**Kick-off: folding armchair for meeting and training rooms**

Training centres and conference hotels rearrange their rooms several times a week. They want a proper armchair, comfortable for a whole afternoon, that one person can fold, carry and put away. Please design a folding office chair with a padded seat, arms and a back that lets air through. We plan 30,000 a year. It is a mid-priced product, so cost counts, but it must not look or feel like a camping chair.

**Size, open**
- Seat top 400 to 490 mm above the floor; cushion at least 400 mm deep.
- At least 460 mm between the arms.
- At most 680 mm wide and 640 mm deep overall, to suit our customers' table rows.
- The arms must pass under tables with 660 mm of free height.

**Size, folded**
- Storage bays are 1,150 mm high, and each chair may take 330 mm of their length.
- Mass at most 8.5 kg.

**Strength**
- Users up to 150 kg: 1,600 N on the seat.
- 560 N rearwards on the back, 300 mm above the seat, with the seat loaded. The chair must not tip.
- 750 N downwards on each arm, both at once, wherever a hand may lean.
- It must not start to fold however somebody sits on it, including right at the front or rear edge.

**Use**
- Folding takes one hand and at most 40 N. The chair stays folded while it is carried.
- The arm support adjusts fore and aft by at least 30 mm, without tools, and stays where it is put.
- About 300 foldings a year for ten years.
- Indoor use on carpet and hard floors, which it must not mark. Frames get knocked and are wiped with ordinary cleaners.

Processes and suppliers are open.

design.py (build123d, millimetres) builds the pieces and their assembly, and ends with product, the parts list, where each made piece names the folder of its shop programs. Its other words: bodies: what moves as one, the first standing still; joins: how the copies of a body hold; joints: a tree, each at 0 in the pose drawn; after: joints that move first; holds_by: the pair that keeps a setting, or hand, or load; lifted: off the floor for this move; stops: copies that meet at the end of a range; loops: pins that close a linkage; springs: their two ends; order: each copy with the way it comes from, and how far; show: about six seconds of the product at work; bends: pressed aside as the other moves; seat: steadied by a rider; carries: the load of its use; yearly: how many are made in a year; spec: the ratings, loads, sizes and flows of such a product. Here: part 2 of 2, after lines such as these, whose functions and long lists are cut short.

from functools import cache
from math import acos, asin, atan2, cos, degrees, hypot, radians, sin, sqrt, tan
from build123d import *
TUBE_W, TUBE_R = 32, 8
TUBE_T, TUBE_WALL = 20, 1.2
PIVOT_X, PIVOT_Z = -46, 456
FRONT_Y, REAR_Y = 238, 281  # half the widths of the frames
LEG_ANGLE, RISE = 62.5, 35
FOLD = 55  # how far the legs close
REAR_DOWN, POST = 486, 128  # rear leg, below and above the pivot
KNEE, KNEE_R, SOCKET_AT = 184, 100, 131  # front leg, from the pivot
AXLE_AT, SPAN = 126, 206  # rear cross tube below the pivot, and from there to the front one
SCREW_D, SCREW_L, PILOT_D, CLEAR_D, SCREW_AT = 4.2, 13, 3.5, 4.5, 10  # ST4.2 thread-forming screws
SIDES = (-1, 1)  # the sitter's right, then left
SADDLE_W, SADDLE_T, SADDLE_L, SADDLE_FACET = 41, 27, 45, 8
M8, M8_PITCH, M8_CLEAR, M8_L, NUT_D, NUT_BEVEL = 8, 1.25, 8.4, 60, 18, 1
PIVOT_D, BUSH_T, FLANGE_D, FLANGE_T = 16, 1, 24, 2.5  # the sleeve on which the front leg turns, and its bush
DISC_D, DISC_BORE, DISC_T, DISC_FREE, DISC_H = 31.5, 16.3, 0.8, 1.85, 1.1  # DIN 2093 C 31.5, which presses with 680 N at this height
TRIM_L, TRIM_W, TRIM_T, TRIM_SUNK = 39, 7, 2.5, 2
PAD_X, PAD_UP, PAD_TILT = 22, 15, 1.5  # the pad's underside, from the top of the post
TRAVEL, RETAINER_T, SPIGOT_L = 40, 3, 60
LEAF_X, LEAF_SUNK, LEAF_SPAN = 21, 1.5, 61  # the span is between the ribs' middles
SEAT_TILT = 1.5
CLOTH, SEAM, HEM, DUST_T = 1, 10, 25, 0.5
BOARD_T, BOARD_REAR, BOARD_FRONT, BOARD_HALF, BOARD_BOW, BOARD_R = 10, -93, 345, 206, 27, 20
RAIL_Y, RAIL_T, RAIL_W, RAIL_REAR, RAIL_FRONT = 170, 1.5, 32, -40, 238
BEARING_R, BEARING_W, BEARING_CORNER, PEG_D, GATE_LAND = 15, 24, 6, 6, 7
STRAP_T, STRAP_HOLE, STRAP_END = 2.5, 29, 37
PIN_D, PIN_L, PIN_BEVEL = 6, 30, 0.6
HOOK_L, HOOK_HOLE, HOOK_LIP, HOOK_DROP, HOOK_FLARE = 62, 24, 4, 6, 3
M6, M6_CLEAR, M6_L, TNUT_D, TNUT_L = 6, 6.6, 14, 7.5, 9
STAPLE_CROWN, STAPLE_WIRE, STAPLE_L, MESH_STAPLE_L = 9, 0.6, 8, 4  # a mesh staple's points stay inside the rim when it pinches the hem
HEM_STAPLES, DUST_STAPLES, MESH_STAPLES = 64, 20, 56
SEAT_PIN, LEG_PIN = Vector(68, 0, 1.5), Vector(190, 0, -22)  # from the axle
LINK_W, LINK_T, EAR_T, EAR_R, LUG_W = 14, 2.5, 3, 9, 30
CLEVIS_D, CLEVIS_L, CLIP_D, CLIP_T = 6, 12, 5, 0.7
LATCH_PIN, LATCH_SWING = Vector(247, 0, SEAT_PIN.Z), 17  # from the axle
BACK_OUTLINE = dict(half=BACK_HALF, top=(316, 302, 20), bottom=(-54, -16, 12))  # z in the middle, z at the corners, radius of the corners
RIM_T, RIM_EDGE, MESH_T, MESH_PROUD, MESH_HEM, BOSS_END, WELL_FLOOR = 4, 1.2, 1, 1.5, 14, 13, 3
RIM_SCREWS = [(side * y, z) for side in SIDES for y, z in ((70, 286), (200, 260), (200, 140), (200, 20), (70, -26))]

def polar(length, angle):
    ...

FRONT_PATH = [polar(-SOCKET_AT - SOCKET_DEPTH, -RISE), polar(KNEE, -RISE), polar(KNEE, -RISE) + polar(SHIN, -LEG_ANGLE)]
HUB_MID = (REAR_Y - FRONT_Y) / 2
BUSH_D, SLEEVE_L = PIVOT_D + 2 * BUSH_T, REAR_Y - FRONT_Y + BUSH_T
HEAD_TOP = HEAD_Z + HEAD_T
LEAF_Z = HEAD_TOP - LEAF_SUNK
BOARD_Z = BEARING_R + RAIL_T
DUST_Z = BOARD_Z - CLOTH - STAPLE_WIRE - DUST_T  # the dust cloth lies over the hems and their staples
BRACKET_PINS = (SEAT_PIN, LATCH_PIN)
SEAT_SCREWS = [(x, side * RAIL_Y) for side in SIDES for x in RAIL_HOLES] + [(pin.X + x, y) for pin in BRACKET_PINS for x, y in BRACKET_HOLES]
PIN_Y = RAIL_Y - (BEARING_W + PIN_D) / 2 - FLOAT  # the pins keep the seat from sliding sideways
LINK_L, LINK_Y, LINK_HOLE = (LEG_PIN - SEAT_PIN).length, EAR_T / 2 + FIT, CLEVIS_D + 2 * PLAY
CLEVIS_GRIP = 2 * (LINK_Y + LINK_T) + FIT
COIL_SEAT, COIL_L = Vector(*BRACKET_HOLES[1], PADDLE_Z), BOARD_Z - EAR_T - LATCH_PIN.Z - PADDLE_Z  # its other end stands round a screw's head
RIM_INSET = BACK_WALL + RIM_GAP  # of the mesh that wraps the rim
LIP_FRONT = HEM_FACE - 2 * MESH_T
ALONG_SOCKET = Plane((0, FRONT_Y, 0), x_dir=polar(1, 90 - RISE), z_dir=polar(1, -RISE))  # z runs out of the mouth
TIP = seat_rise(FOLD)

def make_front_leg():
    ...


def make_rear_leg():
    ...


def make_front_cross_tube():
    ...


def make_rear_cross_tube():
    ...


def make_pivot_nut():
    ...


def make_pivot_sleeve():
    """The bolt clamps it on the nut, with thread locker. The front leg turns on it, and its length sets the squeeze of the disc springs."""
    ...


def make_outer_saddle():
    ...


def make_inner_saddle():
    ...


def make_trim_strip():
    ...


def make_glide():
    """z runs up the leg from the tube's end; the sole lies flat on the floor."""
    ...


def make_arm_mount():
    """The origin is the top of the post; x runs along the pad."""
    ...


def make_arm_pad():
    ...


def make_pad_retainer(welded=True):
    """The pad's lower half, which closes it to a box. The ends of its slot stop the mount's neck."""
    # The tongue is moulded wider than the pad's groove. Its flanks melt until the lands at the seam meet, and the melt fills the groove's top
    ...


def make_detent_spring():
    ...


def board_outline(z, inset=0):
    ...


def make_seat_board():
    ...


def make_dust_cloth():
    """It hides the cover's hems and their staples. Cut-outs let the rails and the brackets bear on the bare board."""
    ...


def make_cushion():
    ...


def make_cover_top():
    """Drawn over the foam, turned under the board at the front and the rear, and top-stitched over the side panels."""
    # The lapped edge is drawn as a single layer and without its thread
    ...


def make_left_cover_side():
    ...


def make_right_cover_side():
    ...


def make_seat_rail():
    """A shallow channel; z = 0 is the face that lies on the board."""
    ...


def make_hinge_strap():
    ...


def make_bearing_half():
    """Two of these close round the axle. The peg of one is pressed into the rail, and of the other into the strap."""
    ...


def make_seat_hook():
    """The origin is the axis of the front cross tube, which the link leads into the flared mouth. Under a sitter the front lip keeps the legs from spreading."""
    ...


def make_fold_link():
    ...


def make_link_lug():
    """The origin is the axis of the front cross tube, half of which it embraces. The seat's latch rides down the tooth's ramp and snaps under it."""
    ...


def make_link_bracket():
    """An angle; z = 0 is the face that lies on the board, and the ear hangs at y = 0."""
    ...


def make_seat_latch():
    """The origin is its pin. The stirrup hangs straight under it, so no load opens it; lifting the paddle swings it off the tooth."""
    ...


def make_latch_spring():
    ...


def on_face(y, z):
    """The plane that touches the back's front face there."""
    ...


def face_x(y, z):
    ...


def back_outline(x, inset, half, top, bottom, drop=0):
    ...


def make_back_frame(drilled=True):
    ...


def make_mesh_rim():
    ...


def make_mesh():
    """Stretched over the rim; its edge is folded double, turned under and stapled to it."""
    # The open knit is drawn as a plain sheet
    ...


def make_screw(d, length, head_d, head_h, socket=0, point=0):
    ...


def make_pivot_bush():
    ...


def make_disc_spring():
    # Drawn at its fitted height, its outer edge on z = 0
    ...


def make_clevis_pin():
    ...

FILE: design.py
def make_clip():
    with BuildPart() as clip:
        with BuildSketch():
            Circle(5.5)
            Circle(CLIP_D / 2, mode=Mode.SUBTRACT)
            Rectangle(CLIP_D + 1, 0.8 * CLIP_D, align=(Align.MIN, Align.CENTER), mode=Mode.SUBTRACT)
        extrude(amount=CLIP_T)
    return clip.part

def make_t_nut():
    # Its four prongs are left off
    with BuildPart() as nut:
        Cylinder(9.5, 1.3, align=(Align.CENTER, Align.CENTER, Align.MIN))
        Cylinder(TNUT_D / 2, TNUT_L, align=(Align.CENTER, Align.CENTER, Align.MAX))
        Hole(M6 / 2)
    return nut.part


def make_stop_pin():
    # Drawn at its fitted size and without its slit
    with BuildPart() as pin:
        Cylinder(PIN_D / 2, PIN_L)
        chamfer(pin.edges().filter_by(GeomType.CIRCLE), PIN_BEVEL)
        Hole(PIN_D / 2 - 1.2)
    return pin.part


def make_staple(length):
    with BuildPart() as staple:
        Box(STAPLE_CROWN, 1, length, align=(Align.CENTER, Align.CENTER, Align.MAX))
        Box(STAPLE_CROWN - 2 * STAPLE_WIRE, 1, length, align=(Align.CENTER, Align.CENTER, Align.MAX), mode=Mode.SUBTRACT)
        Box(STAPLE_CROWN, 1, STAPLE_WIRE, align=(Align.CENTER, Align.CENTER, Align.MIN))
    return staple.part


# Places. In a pair, the first copy is on the sitter's right (-y).
PIVOT = Vector(PIVOT_X, 0, PIVOT_Z)
AXLE = PIVOT - polar(AXLE_AT, LEG_ANGLE)
SEAT = Location(AXLE, (0, -SEAT_TILT, 0))
BACK_AT = Location(PIVOT + polar(-SOCKET_AT, -RISE))
LINK_PINS = [(SEAT * Pos(at)).position for at in (SEAT_PIN, LEG_PIN)]
LATCH = SEAT * Pos(LATCH_PIN)
PIN_WAY = polar(1, SEAT_TILT + TIP / 2)


def along(face, count):
    """Evenly spaced points round an outline, each with its direction."""
    wire = face.outer_wire()
    return [(wire @ (k / count), wire % (k / count)) for k in range(count)]


def under_board(z, inset, count):
    return [SEAT * Plane(at, way, (0, 0, -1)).location for at, way in along(board_outline(z, inset), count)]


def behind_rim():
    """The staples as driven: each crown has pressed the hem's two layers together."""
    middle = back_outline(0, RIM_INSET + MESH_HEM / 2 + MESH_T, **BACK_OUTLINE)
    faces = [(on_face(at.Y, at.Z), way) for at, way in along(middle, MESH_STAPLES)]
    return [BACK_AT * Pos(X=LIP_FRONT + MESH_T) * Plane(face.origin, way - face.z_dir * way.dot(face.z_dir), -face.z_dir).location for face, way in faces]


def on_link(at, y, way):
    """In the link's plane, moved by y; z runs along -y."""
    return Plane(at + (0, y, 0), way, (0, -1, 0)).location


def on_rear_leg(side):
    """z up the leg from the pivot, -y toward the middle of the chair."""
    return Location(PIVOT + (0, side * REAR_Y, 0), (0, 90 - LEG_ANGLE, 0)) * Rot(Z=90 - 90 * side)


def on_front_leg(side):
    """z up the leg from the pivot, -y toward the rear leg."""
    return Location(PIVOT + (0, side * FRONT_Y, 0), (0, RISE - 90, 0)) * Rot(Z=90 + 90 * side)


def on_post(side):
    return Location(PIVOT + polar(POST, LEG_ANGLE) + (0, side * REAR_Y, 0), (0, PAD_TILT, 0))


if __name__ == "__main__":
    front_leg, rear_leg, pivot_nut, pivot_sleeve, pivot_bush = make_front_leg(), make_rear_leg(), make_pivot_nut(), make_pivot_sleeve(), make_pivot_bush()
    outer_saddle, inner_saddle, trim_strip, glide = make_outer_saddle(), make_inner_saddle(), make_trim_strip(), make_glide()
    arm_mount, arm_pad, pad_retainer, detent_spring = make_arm_mount(), make_arm_pad(), make_pad_retainer(), make_detent_spring()
    seat_rail, hinge_strap, bearing_half, seat_hook, fold_link = make_seat_rail(), make_hinge_strap(), make_bearing_half(), make_seat_hook(), make_fold_link()
    pivot_bolt, seat_screw, tapping_screw = make_screw(M8, M8_L, 14, 4.4, socket=5), make_screw(M6, M6_L, 10.5, 3.3, socket=4), make_screw(SCREW_D, SCREW_L, 8, 3.1, point=1.6)
    disc_spring, clevis_pin, clip, t_nut, stop_pin = make_disc_spring(), make_clevis_pin(), make_clip(), make_t_nut(), make_stop_pin()
    link_bracket, staple, mesh_staple = make_link_bracket(), make_staple(STAPLE_L), make_staple(MESH_STAPLE_L)
    axle, under = Plane(AXLE, y_dir=(0, 1, 0), x_dir=PIN_WAY.rotate(Axis.Y, 90)).location, Rot(X=180)
    pivots = [on_rear_leg(s) * Rot(X=90) for s in SIDES]  # z runs toward the middle of the chair
    front_tube = (SEAT * Pos(SPAN, 0, 0)).position
    clevises = [*[(at, (0, 0, 1)) for at in LINK_PINS], (LATCH.position, (-1, 0, 0))]  # each with the way that its clip goes on
    screw_seats = [BEARING_R - STRAP_T, BEARING_R - STRAP_T, BEARING_R - HOOK_LIP, BEARING_R - HOOK_LIP] * 2 + [BOARD_Z - EAR_T] * 4
    assembly = Compound(children=[
        *[Pos(PIVOT + (0, s * FRONT_Y, 0)) * front_leg for s in SIDES],  # Front leg
        SEAT * Pos(SPAN, 0, 0) * make_front_cross_tube(),  # Front cross tube-1
        on_link(front_tube, 0, LINK_PINS[1] - front_tube) * make_link_lug(),  # Link lug-1
        *[on_rear_leg(s) * rear_leg for s in SIDES],  # Rear leg
        axle * make_rear_cross_tube(),  # Rear cross tube-1
        *[pivot * pivot_nut for pivot in pivots],  # Pivot nut
        *[pivot * Pos(Z=TUBE_T / 2 + SLEEVE_L) * pivot_sleeve for pivot in pivots],  # Pivot sleeve
        *[pivot * Pos(Z=TUBE_T / 2 + SLEEVE_L - BUSH_T) * pivot_bush for pivot in pivots],  # Pivot bush
        *[pivot * Pos(Z=TUBE_T / 2 + SLEEVE_L + FLANGE_T) * pivot_bolt for pivot in pivots],  # Pivot bolt
        *[pivot * Pos(Z=HUB_MID) * Rot(X=turn) * Pos(Z=-DISC_H) * disc_spring for pivot in pivots for turn in (0, 180)],  # Disc spring
        *[on_rear_leg(s) * outer_saddle for s in SIDES],  # Outer saddle
        *[on_front_leg(s) * inner_saddle for s in SIDES],  # Inner saddle
        *[on_rear_leg(s) * Pos(0, SADDLE_T / 2 - TRIM_SUNK, 0) * Rot(-90, 0, 90) * trim_strip for s in SIDES],  # Trim strip
        *[Location(PIVOT + FRONT_PATH[-1] + (0, s * FRONT_Y, 0), (0, LEG_ANGLE - 90, 180)) * glide for s in SIDES],  # Glide
        *[Location(PIVOT - polar(REAR_DOWN, LEG_ANGLE) + (0, s * REAR_Y, 0), (0, 90 - LEG_ANGLE, 0)) * glide for s in SIDES],  # Glide
        *[axle * Pos(0, s * PIN_Y, 0) * stop_pin for s in SIDES],  # Stop pin
        *[on_post(s) * arm_mount for s in SIDES],  # Arm mount
        *[on_rear_leg(s) * Pos(0, -TUBE_T / 2, POST - SCREW_AT) * Rot(X=90) * tapping_screw for s in SIDES],  # Arm screw
        *[on_post(s) * Pos(LEAF_X, 0, LEAF_Z) * detent_spring for s in SIDES],  # Detent spring
        *[on_post(s) * Pos(PAD_X, 0, PAD_UP) * arm_pad for s in SIDES],  # Arm pad
        *[on_post(s) * Pos(PAD_X, 0, PAD_UP) * pad_retainer for s in SIDES],  # Pad retainer
        BACK_AT * make_back_frame(),  # Back frame-1
        BACK_AT * make_mesh_rim(),  # Mesh rim-1
        BACK_AT * make_mesh(),  # Mesh-1
        *[place * mesh_staple for place in behind_rim()],  # Mesh staple
        *[BACK_AT * Pos(face_x(y, z) - BOSS_END - WELL_FLOOR, y, z) * Rot(Y=-90) * tapping_screw for y, z in RIM_SCREWS],  # Rim screw
        *[Pos(0, s * FRONT_Y, 0) * BACK_AT * Rot(Y=RISE) * Pos(SCREW_AT, 0, -TUBE_W / 2) * under * tapping_screw for s in SIDES],  # Back screw
        SEAT * Pos(0, 0, BOARD_Z) * make_seat_board(),  # Seat board-1
        *[SEAT * Pos(x, y, BOARD_Z + BOARD_T) * t_nut for x, y in SEAT_SCREWS],  # T-nut
        SEAT * Pos(0, 0, DUST_Z) * make_dust_cloth(),  # Dust cloth-1
        SEAT * make_cushion(),  # Cushion-1

        SEAT * make_cover_top(),  # Cover top-1
        SEAT * make_right_cover_side(),  # Right cover side-1
        SEAT * make_left_cover_side(),  # Left cover side-1
        *[place * staple for place in under_board(BOARD_Z - CLOTH, 6, HEM_STAPLES)],  # Staple
        *[place * staple for place in under_board(DUST_Z, 11, DUST_STAPLES)],  # Dust staple
        *[SEAT * Pos(0, s * RAIL_Y, BOARD_Z) * seat_rail for s in SIDES],  # Seat rail
        *[SEAT * Pos(0, s * RAIL_Y, 0) * Rot(X=turn) * bearing_half for s in SIDES for turn in (0, 180)],  # Bearing half
        *[SEAT * Pos(0, s * RAIL_Y, 0) * hinge_strap for s in SIDES],  # Hinge strap
        *[SEAT * Pos(SPAN, s * RAIL_Y, 0) * seat_hook for s in SIDES],  # Seat hook
        *[SEAT * Pos(pin.X, 0, BOARD_Z) * link_bracket for pin in BRACKET_PINS],  # Link bracket
        LATCH * make_seat_latch(),  # Seat latch-1
        LATCH * Pos(COIL_SEAT) * make_latch_spring(),  # Latch spring-1
        *[SEAT * Pos(x, y, z) * under * seat_screw for (x, y), z in zip(SEAT_SCREWS, screw_seats)],  # Seat screw
        *[on_link((LINK_PINS[0] + LINK_PINS[1]) / 2, y, LINK_PINS[1] - LINK_PINS[0]) * fold_link for y in (-LINK_Y, LINK_Y + LINK_T)],  # Fold link
        *[on_link(at, -LINK_Y - LINK_T, way) * clevis_pin for at, way in clevises],  # Link pin
        *[on_link(at, CLEVIS_GRIP - LINK_Y - LINK_T + CLIP_T, way) * clip for at, way in clevises],  # Link clip
    ])


def copies(name, count, first=1):
    return [f"{name}-{k}" for k in range(first, first + count)]


def made(name, material, finish, **more):
    return {name: {"folder": name.lower().replace(" ", "_"), "material": material, "finish": finish, **more}}


PAIR = (1, 2)
COVER_SIDES = ["Right cover side-1", "Left cover side-1"]
UP_POST, UP_SPAR, SEAT_UP, PAD_WAY = polar(1, LEG_ANGLE), polar(-1, -RISE), polar(1, 90 + SEAT_TILT), polar(1, -PAD_TILT)
BLACK, GREY = "#1e1e1f plastic", "#7b7b7b fabric"
T_NUTS, STAPLES, DUST = copies("T-nut", len(SEAT_SCREWS)), copies("Staple", HEM_STAPLES), copies("Dust staple", DUST_STAPLES)
SEAT_PARTS = ["Seat board-1", "Dust cloth-1", "Cushion-1", "Cover top-1", *copies("Link bracket", 2), "Latch spring-1", *COVER_SIDES, *T_NUTS, *STAPLES, *DUST,
              *copies("Seat rail", 2), *copies("Bearing half", 4), *copies("Hinge strap", 2), *copies("Seat hook", 2), *copies("Seat screw", len(SEAT_SCREWS))]

product = {
    "name": "Folding visitor chair",
    "yearly": 30000,
    "pieces": {
        **made("Front leg", "structural steel S355", "chrome"),
        **made("Rear leg", "structural steel S355", "chrome"),
        **made("Front cross tube", "structural steel S355", "chrome"),
        **made("Rear cross tube", "structural steel S355", "chrome"),
        **made("Link lug", "mild steel S235", "chrome"),
        **made("Pivot nut", "cold-heading steel C10C", "chrome", threads=[{"male": False, "d": M8, "pitch": M8_PITCH, "from": [0, 0, TUBE_T / 2], "to": [0, 0, -TUBE_T / 2]}]),
        **made("Pivot sleeve", "cold-heading steel C10C", "blackened steel"),
        **made("Outer saddle", "PA6-GF30", BLACK),
        **made("Inner saddle", "PA6-GF30", BLACK),
        **made("Trim strip", "ABS", "chrome"),
        **made("Glide", "PP", BLACK),
        **made("Arm mount", "PA6-GF30", BLACK),
        **made("Arm pad", "PP-GF30", BLACK),
        **made("Pad retainer", "PP-GF30", BLACK, set=True),  # the weld melts its tongue to shape
        **made("Detent spring", "spring steel", "blackened steel", flexible=True),
        **made("Back frame", "PA6-GF30", BLACK),
        **made("Mesh rim", "PP", BLACK),
        **made("Mesh", "fabric", "#707070 fabric"),
        **made("Seat board", "plywood", "plywood"),
        **made("Dust cloth", "fabric", "black fabric"),
        **made("Cushion", "foam", "#e8dfc0 foam"),
        **made("Cover top", "fabric", GREY),
        **made("Right cover side", "fabric", GREY),
        **made("Left cover side", "fabric", GREY),
        **made("Seat rail", "high-strength steel S500MC", "chrome"),
        **made("Hinge strap", "mild steel S235", "zinc steel"),
        **made("Bearing half", "PA6", BLACK),
        **made("Seat hook", "PA6-GF30", BLACK),
        **made("Link bracket", "mild steel S235", "zinc steel"),
        **made("Fold link", "mild steel S235", "zinc steel"),
        **made("Seat latch", "PA6-GF30", BLACK),
        **made("Latch spring", "stainless steel 304", "stainless steel"),
        "Pivot bolt": {"bought": f"ISO7380 M{M8}x{M8_L}", "finish": "zinc steel"},  # class 10.9, tightened to 22 Nm
        "Pivot bush": {"bought": f"flanged plastic plain bearing {PIVOT_D} x {BUSH_D} x {TUBE_T + BUSH_T}", "material": "acetal (POM)", "finish": BLACK, "grams": 1.8},
        "Disc spring": {"bought": f"DIN 2093 disc spring {DISC_D} x {DISC_BORE} x {DISC_T}, free height {DISC_FREE}",
                        "material": "spring steel", "finish": "blackened steel", "grams": 3.6},
        "Link pin": {"bought": f"grooved clevis pin {CLEVIS_D} x {CLEVIS_L}", "material": "steel", "finish": "zinc steel", "grams": 3.9},
        "Link clip": {"bought": f"DIN6799 {CLIP_D}"},
        "Seat screw": {"bought": f"ISO7380 M{M6}x{M6_L}"},  # with a thread-locking patch
        "Arm screw": {"bought": f"TAPPING {SCREW_D}x{SCREW_L}", "finish": "zinc steel"},
        "Back screw": {"bought": f"TAPPING {SCREW_D}x{SCREW_L}", "finish": "blackened steel"},
        "Rim screw": {"bought": f"TAPPING {SCREW_D}x{SCREW_L}", "finish": "blackened steel"},
        "Stop pin": {"bought": f"ISO 8752 spring pin {PIN_D} x {PIN_L}", "material": "spring steel", "finish": "blackened steel", "grams": 4},
        "T-nut": {"bought": f"pronged T-nut M{M6} x {TNUT_L}", "material": "steel", "finish": "zinc steel", "grams": 4,
                  "threads": [{"male": False, "d": M6, "pitch": 1, "from": [0, 0, 1.3], "to": [0, 0, -TNUT_L]}]},
        **{name: {"bought": f"upholstery staple {STAPLE_CROWN} x {length}", "material": "steel", "finish": finish, "grams": 0.1}
           for name, length, finish in (("Staple", STAPLE_L, "zinc steel"), ("Dust staple", STAPLE_L, "blackened steel"), ("Mesh staple", MESH_STAPLE_L, "blackened steel"))},
    },
    "bodies": {
        "front frame": ["Front leg-1"],
        "rear frame": ["Rear cross tube-1", "Disc spring-1", "Disc spring-3", *copies("Glide", 2, 3),
                       *[c for name in ("Rear leg", "Pivot nut", "Pivot sleeve", "Pivot bolt", "Outer saddle", "Trim strip", "Stop pin", "Arm mount", "Arm screw", "Detent spring")
                         for c in copies(name, 2)]],
        "seat": SEAT_PARTS,
        "link": [c for name in ("Fold link", "Link pin", "Link clip") for c in copies(name, 2)],
        "latch": ["Seat latch-1", "Link pin-3", "Link clip-3"],
        **{body: [f"Arm pad-{k}", f"Pad retainer-{k}"] for k, body in zip(PAIR, ("right pad", "left pad"))},
    },
    "joins": [
        *[join for k in PAIR for join in (
            [f"Front leg-{k}", "Front cross tube-1", "weld"],  # MIG
            [f"Rear leg-{k}", "Rear cross tube-1", "weld"],
            [f"Pivot nut-{k}", f"Rear leg-{k}", "weld"],  # dressed flush
            *[[f"Glide-{n}", f"{leg}-{k}", kind] for n, leg in ((k, "Front leg"), (k + 2, "Rear leg")) for kind in ("press", "snap")],
            [f"Trim strip-{k}", f"Outer saddle-{k}", "glue"],
            [f"Stop pin-{k}", "Rear cross tube-1", "press"],
            [f"Pivot bush-{k}", f"Front leg-{k}", "press"],
            [f"Arm mount-{k}", f"Rear leg-{k}", "press"],
            ["Back frame-1", f"Front leg-{k}", "press"],
            [f"Bearing half-{2 * k - 1}", f"Seat rail-{k}", "press"],
            [f"Bearing half-{2 * k}", f"Hinge strap-{k}", "press"],
            [f"Pad retainer-{k}", f"Arm pad-{k}", "weld"],  # ultrasonic shear joint, all round
            [COVER_SIDES[k - 1], "Cover top-1", "sew"])],
        ["Link lug-1", "Front cross tube-1", "weld"],
        *[[nut, "Seat board-1", "press"] for nut in T_NUTS],
        ["Cushion-1", "Seat board-1", "glue"],
    ],
    "joints": [
        # The link makes one movement of these three: the seat closes the legs as it rises, and opens them as it comes down.
        # The disc springs of both pivots brake it with about 4.5 Nm
        {"name": "fold", "type": "hinge", "on": "front frame", "moves": "rear frame", "at": PIVOT, "axis": [0, -1, 0], "range": [0, FOLD], "lifted": True,
         "holds_by": ["Disc spring-1", "Disc spring-2"], "after": {"latch": LATCH_SWING}},
        {"name": "seat", "type": "hinge", "on": "rear frame", "moves": "seat", "at": AXLE, "axis": [0, -1, 0]},
        {"name": "link", "type": "hinge", "on": "front frame", "moves": "link", "at": LINK_PINS[1], "axis": [0, 1, 0]},
        {"name": "latch", "type": "hinge", "on": "seat", "moves": "latch", "at": LATCH.position, "axis": [0, -1, 0], "range": [0, LATCH_SWING]},
        *[{"name": body, "type": "slide", "on": "rear frame", "moves": body, "at": on_post(side).position + (0, 0, HEAD_TOP), "axis": PAD_WAY, "range": [-TRAVEL / 2, TRAVEL / 2],
           "holds_by": [f"Detent spring-{k}", f"Arm pad-{k}"]} for k, side, body in zip(PAIR, SIDES, ("right pad", "left pad"))],
    ],
    "springs": [{"copy": "Latch spring-1", "from": ["latch", (LATCH * Pos(COIL_SEAT)).position], "to": ["seat", (LATCH * Pos(COIL_SEAT + (0, 0, COIL_L))).position]}],
    "loops": [{"between": ["link", "seat"], "at": LINK_PINS[0], "axis": [0, 1, 0]}],
    "stops": [
        *[{"joint": "latch", "at": end, "between": ["Seat latch-1", "Link bracket-2"]} for end in (0, LATCH_SWING)],
        *[{"joint": "fold", "at": 0, "between": [f"Seat hook-{k}", "Front cross tube-1"]} for k in PAIR],
        *[{"joint": "fold", "at": FOLD, "between": [f"Outer saddle-{k}", f"Inner saddle-{k}"]} for k in PAIR],
        *[{"joint": body, "at": end * TRAVEL / 2, "between": [f"Pad retainer-{k}", f"Arm mount-{k}"]} for k, body in zip(PAIR, ("right pad", "left pad")) for end in (-1, 1)],
    ],
    "bends": [[f"Detent spring-{k}", f"Arm pad-{k}"] for k in PAIR],
    "order": [
        {"put": ["Rear cross tube-1"]},
        *[{"put": [f"Rear leg-{k}"], "from": [0, s, 0], "travel": 30} for k, s in zip(PAIR, SIDES)],
        *[{"put": [f"Pivot nut-{k}"], "from": [0, s, 0], "travel": 30} for k, s in zip(PAIR, SIDES)],
        {"put": copies("Stop pin", 2), "from": PIN_WAY, "travel": 40},
        {"put": copies("Glide", 2, 3), "from": -UP_POST, "travel": 30},
        {"group": "front frame", "steps": [
            {"put": ["Front cross tube-1"]},
            {"put": ["Link lug-1"], "from": LEG_PIN - (SPAN, 0, 0), "travel": 20},
            *[{"put": [f"Front leg-{k}"], "from": [0, s, 0], "travel": 30} for k, s in zip(PAIR, SIDES)],
            {"put": copies("Glide", 2), "from": polar(1, -LEG_ANGLE), "travel": 30},
            {"put": copies("Inner saddle", 2), "from": UP_SPAR, "travel": 210},
            # Each sleeve pins its inner saddle, and then carries the springs and the outer saddle
            *[{"put": [copy], "from": [0, outward * s, 0], "travel": 50} for k, s in zip(PAIR, SIDES) for copy, outward in (
                (f"Pivot bush-{k}", -1), (f"Pivot sleeve-{k}", -1), (f"Disc spring-{2 * k}", 1), (f"Disc spring-{2 * k - 1}", 1), (f"Outer saddle-{k}", 1))]]},
        {"put": ["@front frame"], "from": UP_POST, "travel": 600},
        *[{"put": [f"{name}-{k}"], "from": [0, outward * s, 0], "travel": 70} for name, outward in (("Pivot bolt", -1), ("Trim strip", 1)) for k, s in zip(PAIR, SIDES)],
        {"group": "seat", "steps": [
            {"put": ["Seat board-1"]},
            {"put": T_NUTS, "from": SEAT_UP, "travel": 15},
            {"put": ["Cushion-1"], "from": SEAT_UP, "travel": 30},
            {"group": "cover", "steps": [{"put": ["Cover top-1"]}, *[{"put": [panel], "from": [0, s, 0], "travel": 30} for panel, s in zip(COVER_SIDES, SIDES)]]},
            {"put": ["@cover"], "from": SEAT_UP, "travel": 90},
            *[{"put": put, "from": -SEAT_UP, "travel": 30} for put in (
                STAPLES, ["Dust cloth-1"], DUST, [*copies("Seat rail", 2), *copies("Link bracket", 2)], [*copies("Seat hook", 2), "Bearing half-1", "Bearing half-3"],
                copies("Seat screw", 2, 3) + copies("Seat screw", 6, 7))]]},
        {"put": ["@seat"], "path": [SEAT_UP * 25, SEAT_UP * 25 + (400, 0, 0)]},
        *[step for k in PAIR for step in (
            {"group": f"strap {k}", "steps": [{"put": [f"Hinge strap-{k}"]}, {"put": [f"Bearing half-{2 * k}"], "from": SEAT_UP, "travel": 35}]},
            {"put": [f"@strap {k}"], "from": -SEAT_UP, "travel": 40})],
        {"put": copies("Seat screw", 2) + copies("Seat screw", 2, 5), "from": -SEAT_UP, "travel": 30},
        *[{"put": [f"Fold link-{k}"], "from": -SEAT_UP, "travel": 50} for k in PAIR],
        {"put": copies("Link pin", 2), "from": [0, -1, 0], "travel": 20},
        {"put": copies("Link clip", 2), "from": [0, 0, -1], "travel": 15},
        {"put": ["Latch spring-1"], "from": -SEAT_UP, "travel": 30},
        {"put": ["Seat latch-1"], "from": polar(1, -30), "travel": 60},
        {"put": ["Link pin-3"], "from": [0, -1, 0], "travel": 60},
        {"put": ["Link clip-3"], "from": [1, 0, 0], "travel": 120},
        {"group": "back", "steps": [
            {"put": ["Back frame-1"]},
            {"group": "mesh panel", "steps": [{"put": ["Mesh rim-1"]}, {"put": ["Mesh-1"], "from": [1, 0, 0], "travel": 130},
                                              {"put": copies("Mesh staple", MESH_STAPLES), "from": [-1, 0, 0], "travel": 20}]},
            {"put": ["@mesh panel"], "from": [1, 0, 0], "travel": 150},
            {"put": copies("Rim screw", len(RIM_SCREWS)), "from": [-1, 0, 0], "travel": 60}]},
        {"put": ["@back"], "from": UP_SPAR, "travel": 90},
        {"put": copies("Back screw", 2), "from": -ALONG_SOCKET.x_dir, "travel": 20},
        *[step for k, s in zip(PAIR, SIDES) for step in (
            {"group": f"arm {k}", "steps": [
                {"put": [f"Arm mount-{k}"]},
                {"put": [f"Detent spring-{k}"], "from": polar(1, 90 - PAD_TILT), "travel": 10},
                {"put": [f"Pad retainer-{k}"], "path": [polar(-25, 90 - PAD_TILT), polar(-25, 90 - PAD_TILT) - UP_POST * 70]},
                {"put": [f"Arm pad-{k}"], "from": polar(1, 90 - PAD_TILT), "travel": 20}]},
            {"put": [f"@arm {k}"], "from": UP_POST, "travel": 75},
            {"put": [f"Arm screw-{k}"], "from": [0, -s, 0], "travel": 20})],
    ],
    "show": [
        {"move": {"right pad": TRAVEL / 2, "left pad": TRAVEL / 2}, "seconds": 0.6},
        {"move": {"right pad": 0, "left pad": 0}, "seconds": 0.5},
        {"move": {"latch": LATCH_SWING}, "seconds": 0.4},
        {"move": {"fold": FOLD}, "seconds": 2},
        {"move": {"fold": FOLD}, "seconds": 0.5},
        {"move": {"fold": 0}, "seconds": 2},
        {"move": {"latch": 0}, "seconds": 0.2},
    ],
    "carries": [{"on": ["Cover top-1"], "newtons": 1600}],
    "spec": {"size": [580, 600, 860], "loads": [{"on": "Back frame-1", "newtons": 560, "way": [-1, 0, 0]}, {"on": "Arm pad-1", "newtons": 750, "way": [0, 0, -1]}]},
}
